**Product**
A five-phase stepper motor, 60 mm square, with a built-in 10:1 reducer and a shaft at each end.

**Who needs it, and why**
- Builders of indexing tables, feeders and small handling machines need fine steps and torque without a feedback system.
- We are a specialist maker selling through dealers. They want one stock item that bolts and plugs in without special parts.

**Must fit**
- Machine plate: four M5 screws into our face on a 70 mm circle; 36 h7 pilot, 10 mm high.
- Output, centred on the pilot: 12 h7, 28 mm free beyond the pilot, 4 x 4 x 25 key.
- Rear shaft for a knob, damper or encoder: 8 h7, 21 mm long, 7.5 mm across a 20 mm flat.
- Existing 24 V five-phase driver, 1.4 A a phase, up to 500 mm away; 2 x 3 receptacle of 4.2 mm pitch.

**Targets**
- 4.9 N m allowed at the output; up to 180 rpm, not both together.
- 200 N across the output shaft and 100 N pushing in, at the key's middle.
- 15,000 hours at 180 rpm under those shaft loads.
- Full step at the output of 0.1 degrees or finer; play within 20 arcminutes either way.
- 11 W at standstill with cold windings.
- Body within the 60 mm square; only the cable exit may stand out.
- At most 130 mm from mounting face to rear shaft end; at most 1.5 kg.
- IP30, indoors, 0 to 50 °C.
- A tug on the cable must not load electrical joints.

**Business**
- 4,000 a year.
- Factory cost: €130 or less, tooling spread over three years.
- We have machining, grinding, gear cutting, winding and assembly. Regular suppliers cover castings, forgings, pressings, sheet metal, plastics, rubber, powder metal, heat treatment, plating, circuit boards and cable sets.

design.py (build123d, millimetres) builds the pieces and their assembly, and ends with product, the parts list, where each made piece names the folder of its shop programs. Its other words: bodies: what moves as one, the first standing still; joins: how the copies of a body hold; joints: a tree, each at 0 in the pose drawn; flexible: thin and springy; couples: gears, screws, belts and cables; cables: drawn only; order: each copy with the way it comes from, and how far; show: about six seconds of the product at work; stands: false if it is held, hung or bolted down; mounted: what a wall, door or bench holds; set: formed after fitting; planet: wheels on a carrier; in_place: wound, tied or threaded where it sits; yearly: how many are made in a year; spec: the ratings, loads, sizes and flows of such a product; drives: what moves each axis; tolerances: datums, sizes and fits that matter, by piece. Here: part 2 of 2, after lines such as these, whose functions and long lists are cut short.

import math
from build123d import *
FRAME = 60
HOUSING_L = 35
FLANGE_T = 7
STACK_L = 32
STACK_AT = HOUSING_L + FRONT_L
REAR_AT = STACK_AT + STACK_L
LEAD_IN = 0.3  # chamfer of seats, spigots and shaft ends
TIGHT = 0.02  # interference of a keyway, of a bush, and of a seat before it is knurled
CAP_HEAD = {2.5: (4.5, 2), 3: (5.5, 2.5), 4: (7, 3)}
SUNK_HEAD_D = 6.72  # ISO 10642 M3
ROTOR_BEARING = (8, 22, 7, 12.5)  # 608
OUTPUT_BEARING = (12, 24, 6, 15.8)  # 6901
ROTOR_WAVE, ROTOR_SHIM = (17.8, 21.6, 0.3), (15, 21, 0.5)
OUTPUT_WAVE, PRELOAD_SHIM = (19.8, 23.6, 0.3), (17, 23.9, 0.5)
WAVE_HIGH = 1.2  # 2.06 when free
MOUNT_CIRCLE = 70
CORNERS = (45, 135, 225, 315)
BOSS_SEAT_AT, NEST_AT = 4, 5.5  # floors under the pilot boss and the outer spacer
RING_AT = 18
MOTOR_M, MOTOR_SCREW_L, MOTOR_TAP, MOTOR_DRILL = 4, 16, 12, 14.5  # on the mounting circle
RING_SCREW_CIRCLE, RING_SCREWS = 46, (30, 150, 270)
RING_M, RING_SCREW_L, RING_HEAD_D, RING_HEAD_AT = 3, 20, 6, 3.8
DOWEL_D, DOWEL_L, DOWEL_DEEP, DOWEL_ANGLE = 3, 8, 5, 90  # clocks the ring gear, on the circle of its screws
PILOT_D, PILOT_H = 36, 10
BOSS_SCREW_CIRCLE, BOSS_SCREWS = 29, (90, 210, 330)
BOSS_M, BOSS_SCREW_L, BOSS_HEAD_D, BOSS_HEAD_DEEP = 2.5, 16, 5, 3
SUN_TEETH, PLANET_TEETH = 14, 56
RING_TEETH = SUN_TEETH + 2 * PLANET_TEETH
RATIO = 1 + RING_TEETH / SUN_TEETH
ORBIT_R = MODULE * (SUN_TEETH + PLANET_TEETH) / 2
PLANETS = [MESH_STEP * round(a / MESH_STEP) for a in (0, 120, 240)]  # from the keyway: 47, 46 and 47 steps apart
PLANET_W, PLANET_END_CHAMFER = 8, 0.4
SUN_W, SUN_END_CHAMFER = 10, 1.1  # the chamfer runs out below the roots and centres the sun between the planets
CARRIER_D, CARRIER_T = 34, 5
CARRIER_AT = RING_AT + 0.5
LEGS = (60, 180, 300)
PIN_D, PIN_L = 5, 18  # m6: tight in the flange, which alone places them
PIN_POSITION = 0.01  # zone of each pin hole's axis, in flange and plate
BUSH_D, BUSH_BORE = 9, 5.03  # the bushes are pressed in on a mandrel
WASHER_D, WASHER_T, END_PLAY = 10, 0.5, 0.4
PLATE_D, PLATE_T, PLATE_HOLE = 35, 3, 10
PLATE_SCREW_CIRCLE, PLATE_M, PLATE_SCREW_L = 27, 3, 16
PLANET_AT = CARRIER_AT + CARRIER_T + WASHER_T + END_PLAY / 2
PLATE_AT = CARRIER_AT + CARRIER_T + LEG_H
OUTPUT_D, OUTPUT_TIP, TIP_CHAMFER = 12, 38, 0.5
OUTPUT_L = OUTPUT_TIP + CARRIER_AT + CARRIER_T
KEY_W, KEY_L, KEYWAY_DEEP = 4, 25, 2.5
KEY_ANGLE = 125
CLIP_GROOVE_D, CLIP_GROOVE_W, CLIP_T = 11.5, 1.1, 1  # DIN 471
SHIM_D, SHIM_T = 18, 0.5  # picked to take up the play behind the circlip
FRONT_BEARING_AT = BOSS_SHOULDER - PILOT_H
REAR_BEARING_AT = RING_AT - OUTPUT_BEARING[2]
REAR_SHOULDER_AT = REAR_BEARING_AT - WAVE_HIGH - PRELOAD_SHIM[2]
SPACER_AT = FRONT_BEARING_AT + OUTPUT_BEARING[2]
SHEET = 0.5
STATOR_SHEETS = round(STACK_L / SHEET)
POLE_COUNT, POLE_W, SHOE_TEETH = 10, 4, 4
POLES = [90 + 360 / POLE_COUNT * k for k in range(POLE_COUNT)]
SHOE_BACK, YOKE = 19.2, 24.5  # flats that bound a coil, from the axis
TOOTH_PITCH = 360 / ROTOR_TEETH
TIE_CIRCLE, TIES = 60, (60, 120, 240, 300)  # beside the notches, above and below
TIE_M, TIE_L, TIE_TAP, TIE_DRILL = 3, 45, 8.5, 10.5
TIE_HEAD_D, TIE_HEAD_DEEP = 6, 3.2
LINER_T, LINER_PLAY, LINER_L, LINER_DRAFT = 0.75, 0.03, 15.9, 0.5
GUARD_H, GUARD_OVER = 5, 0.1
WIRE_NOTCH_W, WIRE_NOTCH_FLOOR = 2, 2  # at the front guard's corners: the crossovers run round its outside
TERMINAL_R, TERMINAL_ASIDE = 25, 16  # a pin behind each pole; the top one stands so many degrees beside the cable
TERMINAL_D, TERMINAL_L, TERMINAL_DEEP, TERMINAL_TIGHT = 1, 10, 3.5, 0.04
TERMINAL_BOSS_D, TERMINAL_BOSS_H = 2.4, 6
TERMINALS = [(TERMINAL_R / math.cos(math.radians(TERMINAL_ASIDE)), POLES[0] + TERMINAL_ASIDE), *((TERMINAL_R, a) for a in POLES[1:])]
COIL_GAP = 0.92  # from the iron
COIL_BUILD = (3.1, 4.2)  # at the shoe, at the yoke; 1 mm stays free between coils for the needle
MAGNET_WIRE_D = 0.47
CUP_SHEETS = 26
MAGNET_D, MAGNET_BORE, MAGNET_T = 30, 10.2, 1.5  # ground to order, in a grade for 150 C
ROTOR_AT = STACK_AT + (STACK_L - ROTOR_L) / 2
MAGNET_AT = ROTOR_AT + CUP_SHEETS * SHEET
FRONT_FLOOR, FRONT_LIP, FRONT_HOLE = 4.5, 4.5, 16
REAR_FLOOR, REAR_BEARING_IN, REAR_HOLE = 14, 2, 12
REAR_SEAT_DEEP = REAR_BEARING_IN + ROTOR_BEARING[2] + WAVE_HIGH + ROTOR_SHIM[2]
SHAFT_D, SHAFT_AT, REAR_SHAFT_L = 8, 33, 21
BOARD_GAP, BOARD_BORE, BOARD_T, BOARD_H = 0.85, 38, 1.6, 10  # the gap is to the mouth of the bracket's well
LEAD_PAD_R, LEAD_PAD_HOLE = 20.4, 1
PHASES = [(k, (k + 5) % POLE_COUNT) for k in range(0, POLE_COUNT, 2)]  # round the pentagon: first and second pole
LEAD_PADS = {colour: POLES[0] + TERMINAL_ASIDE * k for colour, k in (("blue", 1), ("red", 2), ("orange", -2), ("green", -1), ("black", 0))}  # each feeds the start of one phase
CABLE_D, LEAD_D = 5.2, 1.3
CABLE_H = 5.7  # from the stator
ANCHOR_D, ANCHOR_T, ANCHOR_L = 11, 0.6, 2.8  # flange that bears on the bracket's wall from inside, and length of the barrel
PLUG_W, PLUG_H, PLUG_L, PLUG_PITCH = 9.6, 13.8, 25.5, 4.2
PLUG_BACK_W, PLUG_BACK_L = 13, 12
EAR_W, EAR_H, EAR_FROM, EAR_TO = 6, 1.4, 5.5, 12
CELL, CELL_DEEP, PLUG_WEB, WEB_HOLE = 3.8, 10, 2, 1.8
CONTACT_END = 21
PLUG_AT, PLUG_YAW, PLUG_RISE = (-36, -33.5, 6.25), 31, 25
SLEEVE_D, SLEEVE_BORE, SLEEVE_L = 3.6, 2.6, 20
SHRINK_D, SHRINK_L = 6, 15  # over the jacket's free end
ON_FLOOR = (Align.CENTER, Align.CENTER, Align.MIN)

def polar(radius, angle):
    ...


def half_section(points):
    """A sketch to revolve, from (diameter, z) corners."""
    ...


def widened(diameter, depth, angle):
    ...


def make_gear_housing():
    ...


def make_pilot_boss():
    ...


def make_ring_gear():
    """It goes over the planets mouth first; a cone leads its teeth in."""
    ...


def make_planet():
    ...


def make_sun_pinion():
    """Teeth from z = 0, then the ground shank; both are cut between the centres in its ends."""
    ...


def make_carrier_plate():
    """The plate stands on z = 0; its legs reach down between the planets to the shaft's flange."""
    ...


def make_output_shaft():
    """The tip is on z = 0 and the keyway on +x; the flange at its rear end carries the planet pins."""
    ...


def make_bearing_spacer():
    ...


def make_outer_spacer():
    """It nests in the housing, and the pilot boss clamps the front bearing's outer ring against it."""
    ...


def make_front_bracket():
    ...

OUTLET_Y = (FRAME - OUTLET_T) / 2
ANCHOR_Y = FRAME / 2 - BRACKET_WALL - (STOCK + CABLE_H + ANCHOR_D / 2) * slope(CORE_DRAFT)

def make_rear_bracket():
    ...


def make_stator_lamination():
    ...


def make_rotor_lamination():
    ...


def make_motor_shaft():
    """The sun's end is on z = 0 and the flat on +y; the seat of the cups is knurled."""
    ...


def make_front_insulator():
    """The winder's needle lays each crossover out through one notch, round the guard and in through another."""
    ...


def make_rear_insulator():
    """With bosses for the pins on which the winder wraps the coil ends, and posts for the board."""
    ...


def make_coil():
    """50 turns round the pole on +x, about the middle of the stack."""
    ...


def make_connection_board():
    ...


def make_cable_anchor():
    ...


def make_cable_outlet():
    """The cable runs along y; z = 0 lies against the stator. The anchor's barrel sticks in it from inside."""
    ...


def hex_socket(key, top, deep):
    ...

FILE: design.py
def make_cap_screw(size, length):
    head, key = CAP_HEAD[size]
    with BuildPart() as screw:
        revolve(half_section([(0, -length), (0.76 * size, -length), (size, 0.12 * size - length), (size, 0), (head, 0), (head, 0.9 * size), (0.91 * head, size), (0, size)]), Axis.Z)
        add(hex_socket(key, size, 0.55 * size), mode=Mode.SUBTRACT)
    return screw.part


def make_plate_screw():
    with BuildPart() as screw:
        revolve(half_section([(0, -PLATE_SCREW_L), (PLATE_M - 0.6, -PLATE_SCREW_L), (PLATE_M, 0.3 - PLATE_SCREW_L), (PLATE_M, (PLATE_M - SUNK_HEAD_D) / 2), (SUNK_HEAD_D, 0), (0, 0)]), Axis.Z)
        add(hex_socket(2, 0, 1.3), mode=Mode.SUBTRACT)
    return screw.part


def ball_track(bearing, play=0):
    bore, outside, width, _ = bearing
    with BuildSketch(Plane.XZ) as ball:
        with Locations(((bore + outside) / 4, width / 2)):
            Circle(0.28 * (outside - bore) / 2 + play)
    return ball.sketch


def make_inner_ring(bearing):
    bore, _, width, land = bearing
    with BuildPart() as ring:
        Cylinder(land / 2, width, align=ON_FLOOR)
        Hole(bore / 2)
        chamfer(ring.edges().filter_by(GeomType.CIRCLE).group_by(SortBy.RADIUS)[0], 0.3)
        revolve(ball_track(bearing, 0.01), Axis.Z, mode=Mode.SUBTRACT)
    return ring.part


def make_outer_ring(bearing):
    """The outer ring with its balls and sunk shields."""
    _, outside, width, land = bearing
    gap, rim = land + 0.2, outside - 0.27 * (outside - bearing[0])
    with BuildPart() as ring:
        revolve(half_section([(gap, 0.3), (rim, 0.3), (rim, 0), (outside, 0), (outside, width), (rim, width), (rim, width - 0.3), (gap, width - 0.3)]), Axis.Z)
        chamfer(ring.edges().filter_by(GeomType.CIRCLE).group_by(SortBy.RADIUS)[-1], 0.3)
        revolve(ball_track(bearing), Axis.Z)
    return ring.part


def make_wave_washer(bore, outside, thickness):
    wave = (WAVE_HIGH - thickness) / 2
    rims = [Edge.make_spline([(*polar(d / 2, a), wave + wave * math.cos(math.radians(3 * a))) for a in range(0, 360, 10)], periodic=True) for d in (bore, outside)]
    with BuildPart() as washer:
        extrude(Face.make_surface_from_curves(*rims), amount=thickness, dir=(0, 0, 1))
    return washer.part


def make_shim(bore, outside, thickness):
    with BuildPart() as shim:
        Cylinder(outside / 2, thickness, align=ON_FLOOR)
        Hole(bore / 2 + 0.03)
    return shim.part


def make_circlip():
    inner, lug, back, wide, gap, eye = CLIP_GROOVE_D / 2, 3.3, 1.8, 3.4, 3.3, 1.7
    across = (gap + wide) / 2
    down = math.sqrt((inner + lug - eye) ** 2 - across**2)
    with BuildPart() as clip:
        with BuildSketch() as ring:
            with Locations((0, 0.2 * back)):
                Circle(inner + 0.8 * back)
            with Locations((-across, -0.6 * inner), (across, -0.6 * inner)):
                Rectangle(wide, inner + lug, align=(Align.CENTER, Align.MAX))
            Circle(inner + lug, mode=Mode.INTERSECT)
            Circle(inner, mode=Mode.SUBTRACT)
            Rectangle(gap, inner + 2 * lug, align=(Align.CENTER, Align.MAX), mode=Mode.SUBTRACT)
            fillet(ring.vertices(), 0.15 * back)
            with Locations((-across, -down), (across, -down)):
                Circle(eye / 2, mode=Mode.SUBTRACT)
        extrude(amount=CLIP_T)
    return clip.part


def make_dowel_pin(diameter, length):
    """The chamfered end, which goes in first, is on z = 0."""
    lead = 0.16 * diameter
    with BuildPart() as pin:
        revolve(half_section([(0, 0), (widened(diameter, -lead, 15), 0), (diameter, lead), (diameter, length), (0, length)]), Axis.Z)
        fillet(pin.edges().sort_by(Axis.Z)[-1], lead / 2)
    return pin.part


def make_terminal_pin():
    with BuildPart() as pin:
        Cylinder(TERMINAL_D / 2, TERMINAL_L, align=ON_FLOOR)
        chamfer(pin.edges().filter_by(GeomType.CIRCLE), LEAD_IN)
    return pin.part


def make_planet_bush():
    with BuildPart() as bush:
        Cylinder((BUSH_D + TIGHT) / 2, PLANET_W, align=ON_FLOOR)
        Hole(BUSH_BORE / 2)
        chamfer(bush.edges().filter_by(GeomType.CIRCLE), 0.3)
    return bush.part


def make_magnet():
    with BuildPart() as magnet:
        Cylinder(MAGNET_D / 2, MAGNET_T, align=ON_FLOOR)
        Hole(MAGNET_BORE / 2)
        chamfer(magnet.edges().filter_by(GeomType.CIRCLE), 0.2)
    return magnet.part


def make_key():
    """Its square end is on z = 0 and its underside on x = 0."""
    with BuildPart() as key:
        with BuildSketch(Plane.YZ):
            SlotOverall(2 * KEY_L, KEY_W, rotation=90)
        extrude(amount=KEY_W)
        split(bisect_by=Plane.XY, keep=Keep.TOP)
        ends = key.faces().sort_by(Axis.X)
        chamfer(ends[0].edges() + ends[-1].edges(), 0.2)
    return key.part


def make_plug_housing():
    """The mating face is on z = 0."""
    back, side = PLUG_L - PLUG_BACK_L, PLUG_H / 2
    with BuildPart() as plug:
        with BuildSketch():
            RectangleRounded(PLUG_W, PLUG_H, 0.4)
        extrude(amount=PLUG_L)
        with BuildSketch(Plane.XY.offset(back)):
            RectangleRounded(PLUG_BACK_W, PLUG_H, 0.4)
            with GridLocations(PLUG_BACK_W, PLUG_PITCH, 2, 2):
                Rectangle(1.6, 1.6, mode=Mode.SUBTRACT)  # flutes between the grip ribs
        extrude(amount=PLUG_BACK_L)
        with BuildSketch(Plane.YZ) as ears:
            Polygon((side, EAR_FROM), (side + EAR_H, EAR_TO), (side + EAR_H / 2, PLUG_L), (side, PLUG_L), align=None)
            mirror(about=Plane.YZ)
        extrude(ears.sketch, EAR_W / 2, both=True)
        with BuildSketch(Plane.XZ):  # catch for the receptacle's latch
            Polygon((PLUG_W / 2, 3), (PLUG_W / 2 + EAR_H, 5.5), (PLUG_W / 2 + EAR_H, 6.5), (PLUG_W / 2, 6.5), align=None)
        extrude(amount=1.7, both=True)
        with BuildSketch() as cells:
            with GridLocations(PLUG_PITCH, PLUG_PITCH, 2, 3):
                Rectangle(CELL, CELL)
            keyed = [face for k, face in enumerate(cells.faces().sort_by(lambda f: f.center().Y + f.center().X / 10)) if k in (0, 3, 4)]
            chamfer([v for face in keyed for v in face.vertices().group_by(Axis.X)[0]], 0.9)
        extrude(amount=CELL_DEEP, mode=Mode.SUBTRACT)
        with GridLocations(PLUG_PITCH, PLUG_PITCH, 2, 3):
            Box(WEB_HOLE, WEB_HOLE, PLUG_L, align=ON_FLOOR, mode=Mode.SUBTRACT)
        with Locations((0, 0, CELL_DEEP + PLUG_WEB)), GridLocations(PLUG_PITCH, PLUG_PITCH, 2, 3):
            Box(CELL - 0.4, CELL - 0.4, PLUG_L, align=ON_FLOOR, mode=Mode.SUBTRACT)
    return plug.part


def make_contact():
    """A male crimp pin, as it stands in the plug: two lances catch before the web and the barrel stops behind it."""
    neck, stop = WEB_HOLE / 2 - 0.05, CELL_DEEP + PLUG_WEB
    right = [(0.25, 2), (0.55, 3), (0.55, CELL_DEEP - 2.5), (neck + 0.45, CELL_DEEP), (neck, CELL_DEEP), (neck, stop)]
    with BuildPart() as contact:
        with BuildSketch(Plane.XZ):
            Polygon(*right, *[(-x, z) for x, z in reversed(right)], align=None)
        extrude(amount=0.55, both=True)
        revolve(half_section([(0, stop), (2.4, stop), (2.4, CONTACT_END), (LEAD_D, CONTACT_END), (LEAD_D, stop + 2), (0, stop + 2)]), Axis.Z)
    return contact.part


def make_sleeve(outside, bore, length):
    with BuildPart() as sleeve:
        Cylinder(outside / 2, length, align=ON_FLOOR)
        Hole(bore / 2)
    return sleeve.part


# ---------------------------------------------------------------- places

MOTOR_AXIS = Plane(origin=(0, 0, FRAME / 2), x_dir=(-1, 0, 0), z_dir=(0, 1, 0)).location
FLIP = Rot(0, 180, 0)
PLUG = Pos(PLUG_AT) * Rot(0, 0, PLUG_YAW) * Rot(PLUG_RISE, 0, 0) * MOTOR_AXIS * Pos(0, -FRAME / 2, 0)


def at(station, radius=0, angle=0):
    """A place at that station, that far from the axis, turned by that angle about it."""
    return MOTOR_AXIS * Rot(0, 0, angle) * Pos(radius, 0, station)


def spot(station, radius=0, angle=0):
    return at(station, radius, angle).position


# The jacket lies in two loose loops beside the motor.
JACKET = [spot(REAR_AT + CABLE_H, r, 90) for r in (ANCHOR_Y - ANCHOR_T, FRAME / 2 + 2)] + [Vector(p) for p in (
    (-2, 83.5, 73), (-11, 82, 83), (-26, 75, 87), (-41, 63, 85), (-50, 47, 81), (-53, 34, 72), (-53, 25, 57), (-52, 24, 42), (-50, 35, 32), (-47, 54, 32),
    (-45, 76, 42), (-45, 90, 58), (-45, 94, 76), (-45, 86, 95), (-45, 64, 103), (-46, 41, 96), (-45, 26, 80), (-43, 10, 61), (-39, 1, 47), (-35, 1, 33),
    (-35, 10, 22), (-35, 30, 20), (-35, 58, 28), (-36, 84, 43), (-36, 101, 60), (-36, 108, 78), (-36, 102, 96), (-37, 84, 103), (-37, 63, 97), (-37, 43, 86),
    (-37, 27, 70), (-40, 22, 59))]
JACKET_END, JACKET_WAY = Vector(-50, 12, 36), Vector(-0.4, -0.35, -0.85).normalized()
JACKET += [JACKET_END - SHRINK_L * JACKET_WAY, JACKET_END]
# Each lead: its cell in the plug (column, row), where its sleeve begins, and a point that the sleeve aims at.
LEADS = {
    "blue": ((-1, 1), (-45, -12, 22), (-44, 6, 27)),
    "red": ((-1, 0), (-45.5, -9.5, 17.5), (-52, 8, 22)),
    "orange": ((1, 0), (-52, -12, 18.5), (-57, 6, 28.5)),
    "green": ((1, 1), (-49.5, -14.5, 22), (-48.5, 4, 28)),
    "black": ((-1, -1), (-49.5, -8.5, 15), (-57.5, 8, 23.5)),
}
SLEEVES = {colour: Plane(origin=start, z_dir=Vector(aim) - Vector(start)).location for colour, (_, start, aim) in LEADS.items()}
CELLS = {colour: PLUG * Pos(column * PLUG_PITCH / 2, row * PLUG_PITCH) for colour, ((column, row), _, _) in LEADS.items()}

PLANET_PLACES, LEG_PLACES = ([KEY_ANGLE + a for a in angles] for angles in (PLANETS, LEGS))
PLANET_SPINS = [180 / PLANET_TEETH - a * RING_TEETH / PLANET_TEETH for a in PLANET_PLACES]  # in mesh, with the key where it stands

if __name__ == "__main__":
    stator_sheet, rotor_sheet, coil, terminal = make_stator_lamination(), make_rotor_lamination(), make_coil(), make_terminal_pin()
    planet, pin, bush, thrust_washer = make_planet(), make_dowel_pin(PIN_D, PIN_L), make_planet_bush(), make_shim(PIN_D, WASHER_D, WASHER_T)
    ring_screw, boss_screw, plate_screw = make_cap_screw(RING_M, RING_SCREW_L), make_cap_screw(BOSS_M, BOSS_SCREW_L), make_plate_screw()
    tie_screw, motor_screw = make_cap_screw(TIE_M, TIE_L), make_cap_screw(MOTOR_M, MOTOR_SCREW_L)
    output_inner, output_outer = make_inner_ring(OUTPUT_BEARING), make_outer_ring(OUTPUT_BEARING)
    rotor_inner, rotor_outer = make_inner_ring(ROTOR_BEARING), make_outer_ring(ROTOR_BEARING)
    contact, sleeve = make_contact(), make_sleeve(SLEEVE_D, SLEEVE_BORE, SLEEVE_L)
    output_bearings = (FRONT_BEARING_AT, REAR_BEARING_AT)
    rotor_bearings = (HOUSING_L + FRONT_LIP, REAR_AT + REAR_BEARING_IN)
    rear_cup = MAGNET_AT + MAGNET_T
    assembly = Compound(children=[
        at(0) * make_gear_housing(),  # Gear housing-1
        at(-PILOT_H) * make_pilot_boss(),  # Pilot boss-1
        *[at(BOSS_HEAD_DEEP - PILOT_H, BOSS_SCREW_CIRCLE / 2, a) * FLIP * boss_screw for a in BOSS_SCREWS],  # Boss screw
        at(RING_AT) * make_ring_gear(),  # Ring gear-1
        *[at(RING_HEAD_AT, RING_SCREW_CIRCLE / 2, a) * FLIP * ring_screw for a in RING_SCREWS],  # Ring screw
        at(RING_AT - DOWEL_DEEP, RING_SCREW_CIRCLE / 2, DOWEL_ANGLE) * make_dowel_pin(DOWEL_D, DOWEL_L),  # Ring dowel-1
        at(-OUTPUT_TIP, 0, KEY_ANGLE) * make_output_shaft(),  # Output shaft-1
        at(-OUTPUT_TIP, OUTPUT_D / 2 - KEYWAY_DEEP, KEY_ANGLE) * make_key(),  # Key-1
        at(FRONT_BEARING_AT - SHIM_T - CLIP_T) * make_circlip(),  # Circlip-1
        at(FRONT_BEARING_AT - SHIM_T) * make_shim(OUTPUT_D, SHIM_D, SHIM_T),  # Output shim-1
        *[at(station) * output_inner for station in output_bearings],  # Output bearing inner
        *[at(station) * output_outer for station in output_bearings],  # Output bearing outer
        at(SPACER_AT) * make_bearing_spacer(),  # Bearing spacer-1
        at(SPACER_AT) * make_outer_spacer(),  # Outer spacer-1
        at(REAR_SHOULDER_AT) * make_shim(*PRELOAD_SHIM),  # Preload shim-1
        at(REAR_BEARING_AT - WAVE_HIGH) * make_wave_washer(*OUTPUT_WAVE),  # Output wave washer-1
        *[at(CARRIER_AT, ORBIT_R, a) * pin for a in PLANET_PLACES],  # Planet pin
        *[at(station, ORBIT_R, a) * thrust_washer for station in (CARRIER_AT + CARRIER_T, PLATE_AT - WASHER_T) for a in PLANET_PLACES],  # Thrust washer
        *[at(PLANET_AT, ORBIT_R, a) * Rot(0, 0, spin) * planet for a, spin in zip(PLANET_PLACES, PLANET_SPINS)],  # Planet
        *[at(PLANET_AT, ORBIT_R, a) * bush for a in PLANET_PLACES],  # Planet bush
        at(PLATE_AT, 0, KEY_ANGLE) * make_carrier_plate(),  # Carrier plate-1
        *[at(PLATE_AT + PLATE_T, PLATE_SCREW_CIRCLE / 2, a) * plate_screw for a in LEG_PLACES],  # Plate screw
        at(SHAFT_AT - SUN_W, 0, RATIO * KEY_ANGLE) * make_sun_pinion(),  # Sun pinion-1
        at(SHAFT_AT) * make_motor_shaft(),  # Motor shaft-1
        *[at(ROTOR_AT + SHEET * (k + 1)) * FLIP * rotor_sheet for k in range(CUP_SHEETS)],  # Rotor lamination
        *[at(rear_cup + SHEET * k, 0, TOOTH_PITCH / 2) * rotor_sheet for k in range(CUP_SHEETS)],  # Rotor lamination
        at(MAGNET_AT) * make_magnet(),  # Magnet-1
        *[at(station) * rotor_inner for station in rotor_bearings],  # Rotor bearing inner
        *[at(station) * rotor_outer for station in rotor_bearings],  # Rotor bearing outer
        at(rotor_bearings[1] + ROTOR_BEARING[2]) * make_wave_washer(*ROTOR_WAVE),  # Wave washer-1
        at(REAR_AT + REAR_SEAT_DEEP - ROTOR_SHIM[2]) * make_shim(*ROTOR_SHIM),  # Rotor shim-1
        at(HOUSING_L) * make_front_bracket(),  # Front bracket-1
        *[at(STACK_AT + SHEET * (k + 1)) * FLIP * stator_sheet for k in range(STATOR_SHEETS)],  # Stator lamination
        at(STACK_AT) * FLIP * make_front_insulator(),  # Front insulator-1
        at(REAR_AT) * make_rear_insulator(),  # Rear insulator-1
        *[at(STACK_AT + STACK_L / 2, 0, a) * coil for a in POLES],  # Coil
        *[at(REAR_AT + TERMINAL_BOSS_H - TERMINAL_DEEP, *place) * terminal for place in TERMINALS],  # Terminal pin
        at(REAR_AT + BOARD_H) * make_connection_board(),  # Connection board-1
        at(REAR_AT) * make_rear_bracket(),  # Rear bracket-1
        at(REAR_AT) * Pos(0, OUTLET_Y) * make_cable_outlet(),  # Cable outlet-1
        Pos(spot(REAR_AT + CABLE_H, ANCHOR_Y, 90)) * make_cable_anchor(),  # Cable anchor-1
        *[at(HOUSING_L + TIE_HEAD_DEEP, TIE_CIRCLE / 2, a) * FLIP * tie_screw for a in TIES],  # Tie screw
        *[at(HOUSING_L + FLANGE_T, MOUNT_CIRCLE / 2, a) * motor_screw for a in CORNERS],  # Motor screw
        PLUG * make_plug_housing(),  # Plug housing-1
        *[place * contact for place in CELLS.values()],  # Contact
        *[place * sleeve for place in SLEEVES.values()],  # Marker sleeve
        Plane(origin=JACKET_END, z_dir=-JACKET_WAY).location * make_sleeve(SHRINK_D, CABLE_D, SHRINK_L),  # Shrink sleeve-1
    ])


# ---------------------------------------------------------------- product

def copies(name, last, first=1):
    return [f"{name}-{k}" for k in range(first, last + 1)]


def cable(diameter, finish, points, start=None, end=None):
    """A cable on the frame, running smoothly through the points; start and end give the way it leaves and arrives."""
    ways = [(b - p).normalized() + (p - a).normalized() for a, p, b in zip(points, points[1:], points[2:])]
    ways = [start or points[1] - points[0], *ways, end or points[-1] - points[-2]]
    return {"d": diameter, "finish": finish, "through": [["frame", list(p), list(way.normalized())] for p, way in zip(points, ways)]}


def free_lead(colour):
    """From the jacket's end through its sleeve into its contact."""
    sleeve, cell = SLEEVES[colour], CELLS[colour]
    way, out = JACKET[-1] - JACKET[-2], Plane(cell).z_dir
    lead = cable(LEAD_D, f"{colour} plastic", [JACKET[-1], (sleeve * Pos(0, 0, SLEEVE_L)).position, sleeve.position, (cell * Pos(0, 0, CONTACT_END)).position], way, -out)
    for point in lead["through"][1:3]:
        point[2] = list(-Plane(sleeve).z_dir)
    return lead


CORE_R = 1.15  # the five leads lie on this circle in the jacket
REARWARD, DOWN = Vector(0, 1, 0), Vector(0, 0, -1)


def inner_lead(colour):
    """From the jacket's end in the anchor, over the coils, to its pad on the board."""
    place = (LEAD_PADS[colour] - POLES[0]) / TERMINAL_ASIDE
    start = JACKET[0] + Vector(*polar(CORE_R, 90 - 72 * place))
    return cable(LEAD_D, f"{colour} plastic", [start, spot(REAR_AT + BOARD_H, LEAD_PAD_R, LEAD_PADS[colour])], DOWN + Vector(0.35 * place, 0.4, 0), REARWARD)


COIL_EDGE, COIL_TOP = YOKE - COIL_GAP, LINER_T + COIL_BUILD[1]


def coil_end(pole):
    """From the rear end of a coil, over the guard, to the pin that it is wrapped and soldered on."""
    radius, angle = TERMINALS[pole]
    start = spot(REAR_AT + COIL_TOP - 0.3, COIL_EDGE - 0.3, POLES[pole] + 0.6 * (angle - POLES[pole]))
    return cable(MAGNET_WIRE_D, "copper", [start, spot(REAR_AT + TERMINAL_BOSS_H + 1, radius - TERMINAL_D / 2, angle)], REARWARD, spot(0, 1, angle) - spot(0))


def crossover(phase):
    """The wire that runs on from a phase's first coil, through a notch and round the outside of the front guard, to its second."""
    first, half, lane = POLES[PHASES[phase][0]], 180 / POLE_COUNT, YOKE + GUARD_OVER + MAGNET_WIRE_D / 2 + 0.05
    station = STACK_AT - WIRE_NOTCH_FLOOR - 0.3 - 0.5 * phase
    way = [(lane / math.cos(math.radians((a + half) % (2 * half) - half)), a) for a in (half + 2, *range(27, 154, 9), 178 - half)]
    ends = [(COIL_EDGE - 0.5, half - 3 - phase), (COIL_EDGE + 0.5, half - 1), (YOKE + 0.8, half)]
    return cable(MAGNET_WIRE_D, "copper", [spot(station, r, first + a) for r, a in (*ends, *way, *((r, 180 - a) for r, a in ends[::-1]))])


def put(names, way, travel):
    """One step for each copy, from the rear (1) or the front (-1)."""
    return [{"put": [name], "from": [0, way, 0], "travel": travel} for name in names]


def together(names, way, travel):
    return {"put": names, "from": [0, way, 0], "travel": travel}


def bearing(kind, number):
    return [f"{kind} bearing inner-{number}", f"{kind} bearing outer-{number}"]


def chained(names, how):
    return [[a, b, how] for a, b in zip(names, names[1:])]


def stacked(name, sheets):
    return {"group": name, "steps": [{"put": sheets[:1]}, *put(sheets[1:], 1, 2)]}


def pin_holes(z):
    return [{"at": [*polar(ORBIT_R, a), z], "size": "H7", "position": PIN_POSITION} for a in PLANETS]


STATOR = copies("Stator lamination", STATOR_SHEETS)
FRONT_CUP, REAR_CUP = copies("Rotor lamination", CUP_SHEETS), copies("Rotor lamination", 2 * CUP_SHEETS, CUP_SHEETS + 1)
COILS, TERMINAL_PINS = copies("Coil", POLE_COUNT), copies("Terminal pin", POLE_COUNT)
NUMBERS = range(1, len(PLANETS) + 1)
KEY_MIDDLE = list(spot(KEY_L / 2 - OUTPUT_TIP))

product = {
    "name": "Five-phase stepper motor, 60 mm square, with 10:1 planetary gearhead",
    "yearly": 4000,
    "pieces": {
        "Gear housing": {"folder": "gear_housing", "material": "aluminium A380", "finish": "aluminium"},
        "Pilot boss": {"folder": "pilot_boss", "material": "aluminium 6061-T6", "finish": "bright aluminium"},
        "Ring gear": {"folder": "ring_gear", "material": "alloy steel 42CrMo4", "finish": "steel"},
        "Output shaft": {"folder": "output_shaft", "material": "alloy steel 42CrMo4", "finish": "bright steel"},
        "Bearing spacer": {"folder": "bearing_spacer", "material": "free-cutting steel 11SMnPb30", "finish": "steel"},
        "Outer spacer": {"folder": "outer_spacer", "material": "free-cutting steel 11SMnPb30", "finish": "steel"},
        "Carrier plate": {"folder": "carrier_plate", "material": "sintered steel", "finish": "steel"},
        "Planet": {"folder": "planet", "material": "case-hardening steel 16MnCr5", "finish": "steel"},
        "Sun pinion": {"folder": "sun_pinion", "material": "case-hardening steel 16MnCr5", "finish": "steel"},
        "Motor shaft": {"folder": "motor_shaft", "material": "stainless steel 303", "finish": "stainless steel"},
        "Rotor lamination": {"folder": "rotor_lamination", "material": "electrical steel M400-50A", "finish": "steel"},
        "Stator lamination": {"folder": "stator_lamination", "material": "electrical steel M400-50A", "finish": "black paint"},
        "Front bracket": {"folder": "front_bracket", "material": "aluminium A380", "finish": "aluminium"},
        "Rear bracket": {"folder": "rear_bracket", "material": "aluminium A380", "finish": "aluminium"},
        "Front insulator": {"folder": "front_insulator", "material": "PA6 V0", "finish": "white plastic"},
        "Rear insulator": {"folder": "rear_insulator", "material": "PA6 V0", "finish": "white plastic"},
        "Connection board": {"folder": "connection_board", "material": "FR4", "finish": "green"},
        "Cable outlet": {"folder": "cable_outlet", "material": "rubber NBR", "finish": "black rubber"},  # 85 Shore A
        "Cable anchor": {"folder": "cable_anchor", "material": "brass C260", "finish": "brass", "set": True},
        "Coil": {"bought": "enamelled copper winding wire 0.425 mm, class B, 50 turns, 0.55 ohm, 1.4 A", "material": "copper", "finish": "copper", "grams": 5.8},
        "Terminal pin": {"bought": "knurled bobbin terminal pin 1 x 10, tinned brass, 5 A", "material": "brass", "finish": "tin", "grams": 0.065},
        "Magnet": {"bought": "ring magnet 30 x 10.2 x 1.5, axial, neodymium N38SH", "material": "neodymium magnet", "finish": "nickel", "grams": 7},
        "Output bearing inner": {"bought": "BEARING 6901"},
        "Output bearing outer": {"bought": "BEARING 6901"},
        "Rotor bearing inner": {"bought": "BEARING 608"},
        "Rotor bearing outer": {"bought": "BEARING 608"},
        "Wave washer": {"bought": "wave spring washer for bearing 608, 21.6 x 17.8 x 0.3, 30 N", "material": "spring steel", "finish": "bright steel", "grams": 0.277, "flexible": True},
        "Output wave washer": {"bought": "wave spring washer for bearing 6901, 23.6 x 19.8 x 0.3, 35 N", "material": "spring steel", "finish": "bright steel", "grams": 0.305, "flexible": True},
        "Preload shim": {"bought": "shim ring 17 x 24 x 0.5, steel, DIN 988", "material": "steel strip, cold rolled", "finish": "steel", "grams": 0.87},
        "Rotor shim": {"bought": "shim ring 15 x 21 x 0.5, steel, DIN 988", "material": "steel strip, cold rolled", "finish": "steel", "grams": 0.666},
        "Output shim": {"bought": "shim ring 12 x 18 x 0.5, steel, DIN 988", "material": "steel strip, cold rolled", "finish": "steel", "grams": 0.55},
        "Circlip": {"bought": "shaft circlip DIN 471 12 x 1, groove 11.5 x 1.1", "material": "spring steel", "finish": "blackened spring steel", "grams": 0.496},
        "Key": {"bought": "parallel key DIN6885 4 x 4 x 25, one end round, steel C45", "material": "steel C45", "finish": "steel", "grams": 3.1},
        "Planet pin": {"bought": "hardened dowel pin 5 m6 x 18, steel, ISO 8734", "material": "hardened steel, 60 HRC", "finish": "ground steel", "grams": 2.77},
        "Ring dowel": {"bought": "hardened dowel pin 3 m6 x 8, steel, ISO 8734", "material": "hardened steel, 60 HRC", "finish": "ground steel", "grams": 0.44},
        "Planet bush": {"bought": "sintered bronze bush 5 x 9 x 8", "material": "sintered bronze SINT-A50, oil-soaked", "finish": "bronze, brass-coloured", "grams": 2.32},
        "Thrust washer": {"bought": "shim ring 5 x 10 x 0.5, steel, DIN 988", "material": "steel strip, cold rolled", "finish": "steel", "grams": 0.231},
        "Boss screw": {"bought": f"ISO4762 M{BOSS_M}x{BOSS_SCREW_L}", "finish": "blackened steel"},
        "Ring screw": {"bought": f"ISO4762 M{RING_M}x{RING_SCREW_L}", "finish": "blackened steel"},
        "Plate screw": {"bought": f"ISO10642 M{PLATE_M}x{PLATE_SCREW_L}", "finish": "blackened steel"},
        "Tie screw": {"bought": f"ISO4762 M{TIE_M}x{TIE_L}", "finish": "blackened steel"},
        "Motor screw": {"bought": f"ISO4762 M{MOTOR_M}x{MOTOR_SCREW_L}", "finish": "blackened steel"},
        "Plug housing": {"bought": "Mini-Fit plug housing, 2 x 3 ways, 4.2 mm pitch, 9 A", "material": "PA6", "finish": "#e6e8dc plastic", "grams": 2},
        "Contact": {"bought": "Mini-Fit male crimp contact, AWG 22, 5 A", "material": "brass", "finish": "tin", "grams": 0.15},
        "Marker sleeve": {"bought": "wire marker sleeve 3.6 x 20", "material": "PVC", "finish": "white plastic", "grams": 0.13},
        "Shrink sleeve": {"bought": "heat-shrink sleeve 6.4 x 15", "material": "PVC", "finish": "black plastic", "grams": 0.14, "flexible": True},
    },
    "bodies": {
        "frame": ["Gear housing-1"],
        "output": ["Output shaft-1", "Key-1", "Circlip-1", "Output shim-1", "Bearing spacer-1", "Carrier plate-1", *copies("Output bearing inner", 2),
                   *copies("Planet pin", 3), *copies("Thrust washer", 6), *copies("Plate screw", 3)],
        "rotor": ["Motor shaft-1", "Sun pinion-1", "Magnet-1", *FRONT_CUP, *REAR_CUP, *copies("Rotor bearing inner", 2)],
        **{f"planet {n}": [f"Planet-{n}", f"Planet bush-{n}"] for n in NUMBERS},
    },
    "joins": [
        ["Ring dowel-1", "Gear housing-1", "press"],
        ["Key-1", "Output shaft-1", "press"],  # keyway P9
        ["Circlip-1", "Output shaft-1", "snap"],
        *[[inner, "Output shaft-1", "press"] for inner in copies("Output bearing inner", 2)],
        *[[f"Planet pin-{n}", "Output shaft-1", "press"] for n in NUMBERS],  # down to the anvil under the flange
        *[[f"Planet bush-{n}", f"Planet-{n}", "press"] for n in NUMBERS],  # r7 in H7
        ["Sun pinion-1", "Motor shaft-1", "press"],  # up to the teeth, with retaining compound
        *[[inner, "Motor shaft-1", "press"] for inner in copies("Rotor bearing inner", 2)],
        *[[sheet, "Motor shaft-1", "press"] for sheet in FRONT_CUP + REAR_CUP],
        *chained(FRONT_CUP, "press"), *chained(REAR_CUP, "press"), *chained(STATOR, "press"),  # pegs in pits
        *chained([FRONT_CUP[-1], "Magnet-1", REAR_CUP[0]], "glue"),  # epoxy
        ["Front insulator-1", STATOR[0], "glue"], ["Rear insulator-1", STATOR[-1], "glue"],  # the wound stack is dipped in varnish
        *[[name, "Rear insulator-1", "linked"] for name in COILS],  # each is wound over both insulators
        *[[name, "Rear insulator-1", "press"] for name in TERMINAL_PINS],  # the knurl bites into the boss
        *[[name, "Connection board-1", "solder"] for name in TERMINAL_PINS],
        ["Cable anchor-1", "Cable outlet-1", "press"],
        *[[name, "Plug housing-1", "snap"] for name in copies("Contact", len(LEADS))],
    ],
    "joints": [
        {"name": "output", "type": "hinge", "on": "frame", "moves": "output", "at": list(spot(BOSS_SEAT_AT)), "axis": [0, 1, 0]},
        {"name": "rotor", "type": "hinge", "on": "frame", "moves": "rotor", "at": list(spot(MAGNET_AT)), "axis": [0, 1, 0]},
        *[{"name": f"planet {n}", "type": "hinge", "on": "output", "moves": f"planet {n}", "at": list(spot(PLANET_AT + PLANET_W / 2, ORBIT_R, a)), "axis": [0, 1, 0]}
          for n, a in zip(NUMBERS, PLANET_PLACES)],
    ],
    "couples": [
        {"follows": "rotor", "drive": "output", "ratio": RATIO, "between": ["Sun pinion-1", "Planet-1"], "planet": True},
        *[{"follows": f"planet {n}", "drive": "output", "ratio": -RING_TEETH / PLANET_TEETH, "between": [f"Planet-{n}", "Ring gear-1"], "planet": True} for n in NUMBERS],
    ],
    # 0.83 N m holding x 10 x 0.9 gives the peak; the gearhead is rated 4.9 N m and 180 rpm.
    "drives": [{"joint": "output", "by": [STATOR[STATOR_SHEETS // 4], FRONT_CUP[CUP_SHEETS // 2]], "rated": 4.9, "peak": 7.4, "speed": 1080}],
    # Supply: one rail, 24 V DC and 3 A, in a five-phase pentagon driver outside the product, which also stops the motor.
    # Its five half bridges reach the pentagon's corners through plug, five AWG 22 leads, the board and ten pins: 1.4 A a phase, 2.8 A a lead at most.
    # Blue feeds coils 1 and 6, red 3 and 8, orange 5 and 10, green 7 and 2, black 9 and 4; each phase ends on the next lead.
    # There is no brake, encoder, sensor or fan.
    "cables": [
        cable(CABLE_D, "black rubber", JACKET),  # crimped in the anchor
        *[free_lead(colour) for colour in LEADS],
        *[inner_lead(colour) for colour in LEAD_PADS],
        *[coil_end(pole) for pole in range(POLE_COUNT)],
        *[crossover(phase) for phase in range(len(PHASES))],
    ],
    "order": [
        stacked("stack", STATOR), stacked("front cup", FRONT_CUP), stacked("rear cup", REAR_CUP),  # in the stamping dies; then the stack is honed and painted
        {"group": "outlet", "steps": [{"put": ["Cable anchor-1"]}, {"put": ["Cable outlet-1"], "from": [0, 0, 1], "travel": 5}]},  # on the cable, once the anchor is crimped
        {"group": "stator", "steps": [
            {"put": ["@stack"]},
            *put(["Front insulator-1"], -1, 18), *put(["Rear insulator-1"], 1, 18), together(TERMINAL_PINS, 1, 6),
            {"put": COILS, "in_place": "wound"},  # the needle wraps each end on its pin
            together(["Connection board-1", "@outlet"], 1, 12)]},  # the cable is already soldered in; the pins are soldered on the board's open side
        {"group": "rotor", "steps": [
            {"put": ["Motor shaft-1"]},
            *put(["@rear cup", "Magnet-1", "@front cup"], -1, 46),  # on the jig's pins; then the teeth are ground
            together(bearing("Rotor", 1), -1, 15), together(bearing("Rotor", 2), 1, 38),
            *put(["Sun pinion-1"], -1, 14)]},

        {"group": "motor", "steps": [  # built upright on the rear bracket
            {"put": ["Rear bracket-1"]},
            *put(["Rotor shim-1", "Wave washer-1"], -1, 15),  # they lie in the bearing's seat, in a dab of grease
            *put(["@stator"], -1, 16),  # the outlet's pointed ridges lead it into its slot
            *put(["@rotor"], -1, 72),  # the fixture's guide bush takes the rear shaft before the cups reach the bore
            *put(["Front bracket-1"], -1, 27),
            together(copies("Tie screw", 4), -1, 50)]},  # then the rotor is magnetised in place
        *[{"group": f"planet {n}", "steps": [{"put": [f"Planet-{n}"]}, *put([f"Planet bush-{n}"], 1, 10)]} for n in NUMBERS],
        {"group": "carrier", "steps": [
            {"put": ["Output shaft-1"]},
            together(copies("Planet pin", 3), 1, 8),
            together(copies("Thrust washer", 3), 1, 15), *put([f"@planet {n}" for n in NUMBERS], 1, 15), together(copies("Thrust washer", 6, 4), 1, 6),
            *put(["Carrier plate-1"], 1, 15), together(copies("Plate screw", 3), 1, 18),
            together(bearing("Output", 2), -1, 58)]},
        {"put": ["Gear housing-1"]},
        *put(["Ring dowel-1", "Preload shim-1", "Output wave washer-1"], 1, 27),
        *put(["@carrier"], 1, 75),
        *put(["Bearing spacer-1", "Outer spacer-1"], -1, 52), together(bearing("Output", 1), -1, 42), *put(["Output shim-1", "Circlip-1"], -1, 36),
        *put(["Pilot boss-1"], -1, 44), together(copies("Boss screw", 3), -1, 22),
        *put(["Ring gear-1"], 1, 20), together(copies("Ring screw", 3), -1, 26),  # turned in its seat until the planets mesh and the dowel enters
        *put(["@motor"], 1, 15), together(copies("Motor screw", 4), 1, 70),  # the gears are greased first; the rear shaft turns the sun into mesh
        {"put": ["Key-1"], "from": list(spot(0, 1, KEY_ANGLE) - spot(0)), "travel": 5},
        {"put": ["Shrink sleeve-1", *copies("Marker sleeve", len(LEADS))], "in_place": "threaded"},
        {"group": "plug", "steps": [{"put": ["Plug housing-1"]}, {"put": copies("Contact", len(LEADS)), "from": list(Plane(PLUG).z_dir), "travel": 23}]},  # the contacts are crimped on the leads first
        {"put": ["@plug"], "from": list(-Plane(PLUG).z_dir), "travel": 5},
    ],
    "show": [
        {"move": {"output": 90}, "seconds": 1},
        {"move": {"output": 180}, "seconds": 1},
        {"move": {"output": 720}, "seconds": 2, "steady": True},
        {"move": {"output": 0}, "seconds": 2},
    ],
    "spec": {
        "grams": 1300, "volts": 24, "watts": 11, "ip": 30,
        "mates": [["Gear housing-1", "PCD 70"]],
        "loads": [{"joint": "output", "newton_metres": 4.9}, {"on": "Output shaft-1", "newtons": 200, "way": [0, 0, -1], "at": KEY_MIDDLE},
                  {"on": "Output shaft-1", "newtons": 100, "way": [0, 1, 0], "at": KEY_MIDDLE}],
    },
    "tolerances": {  # each piece's three pin holes are reamed in one set-up
        "Output shaft": {"features": pin_holes(OUTPUT_L - CARRIER_T / 2)},
        "Carrier plate": {"features": pin_holes(PLATE_T / 2)},
    },
    "stands": False,
    "mounted": ["Gear housing-1"],
}
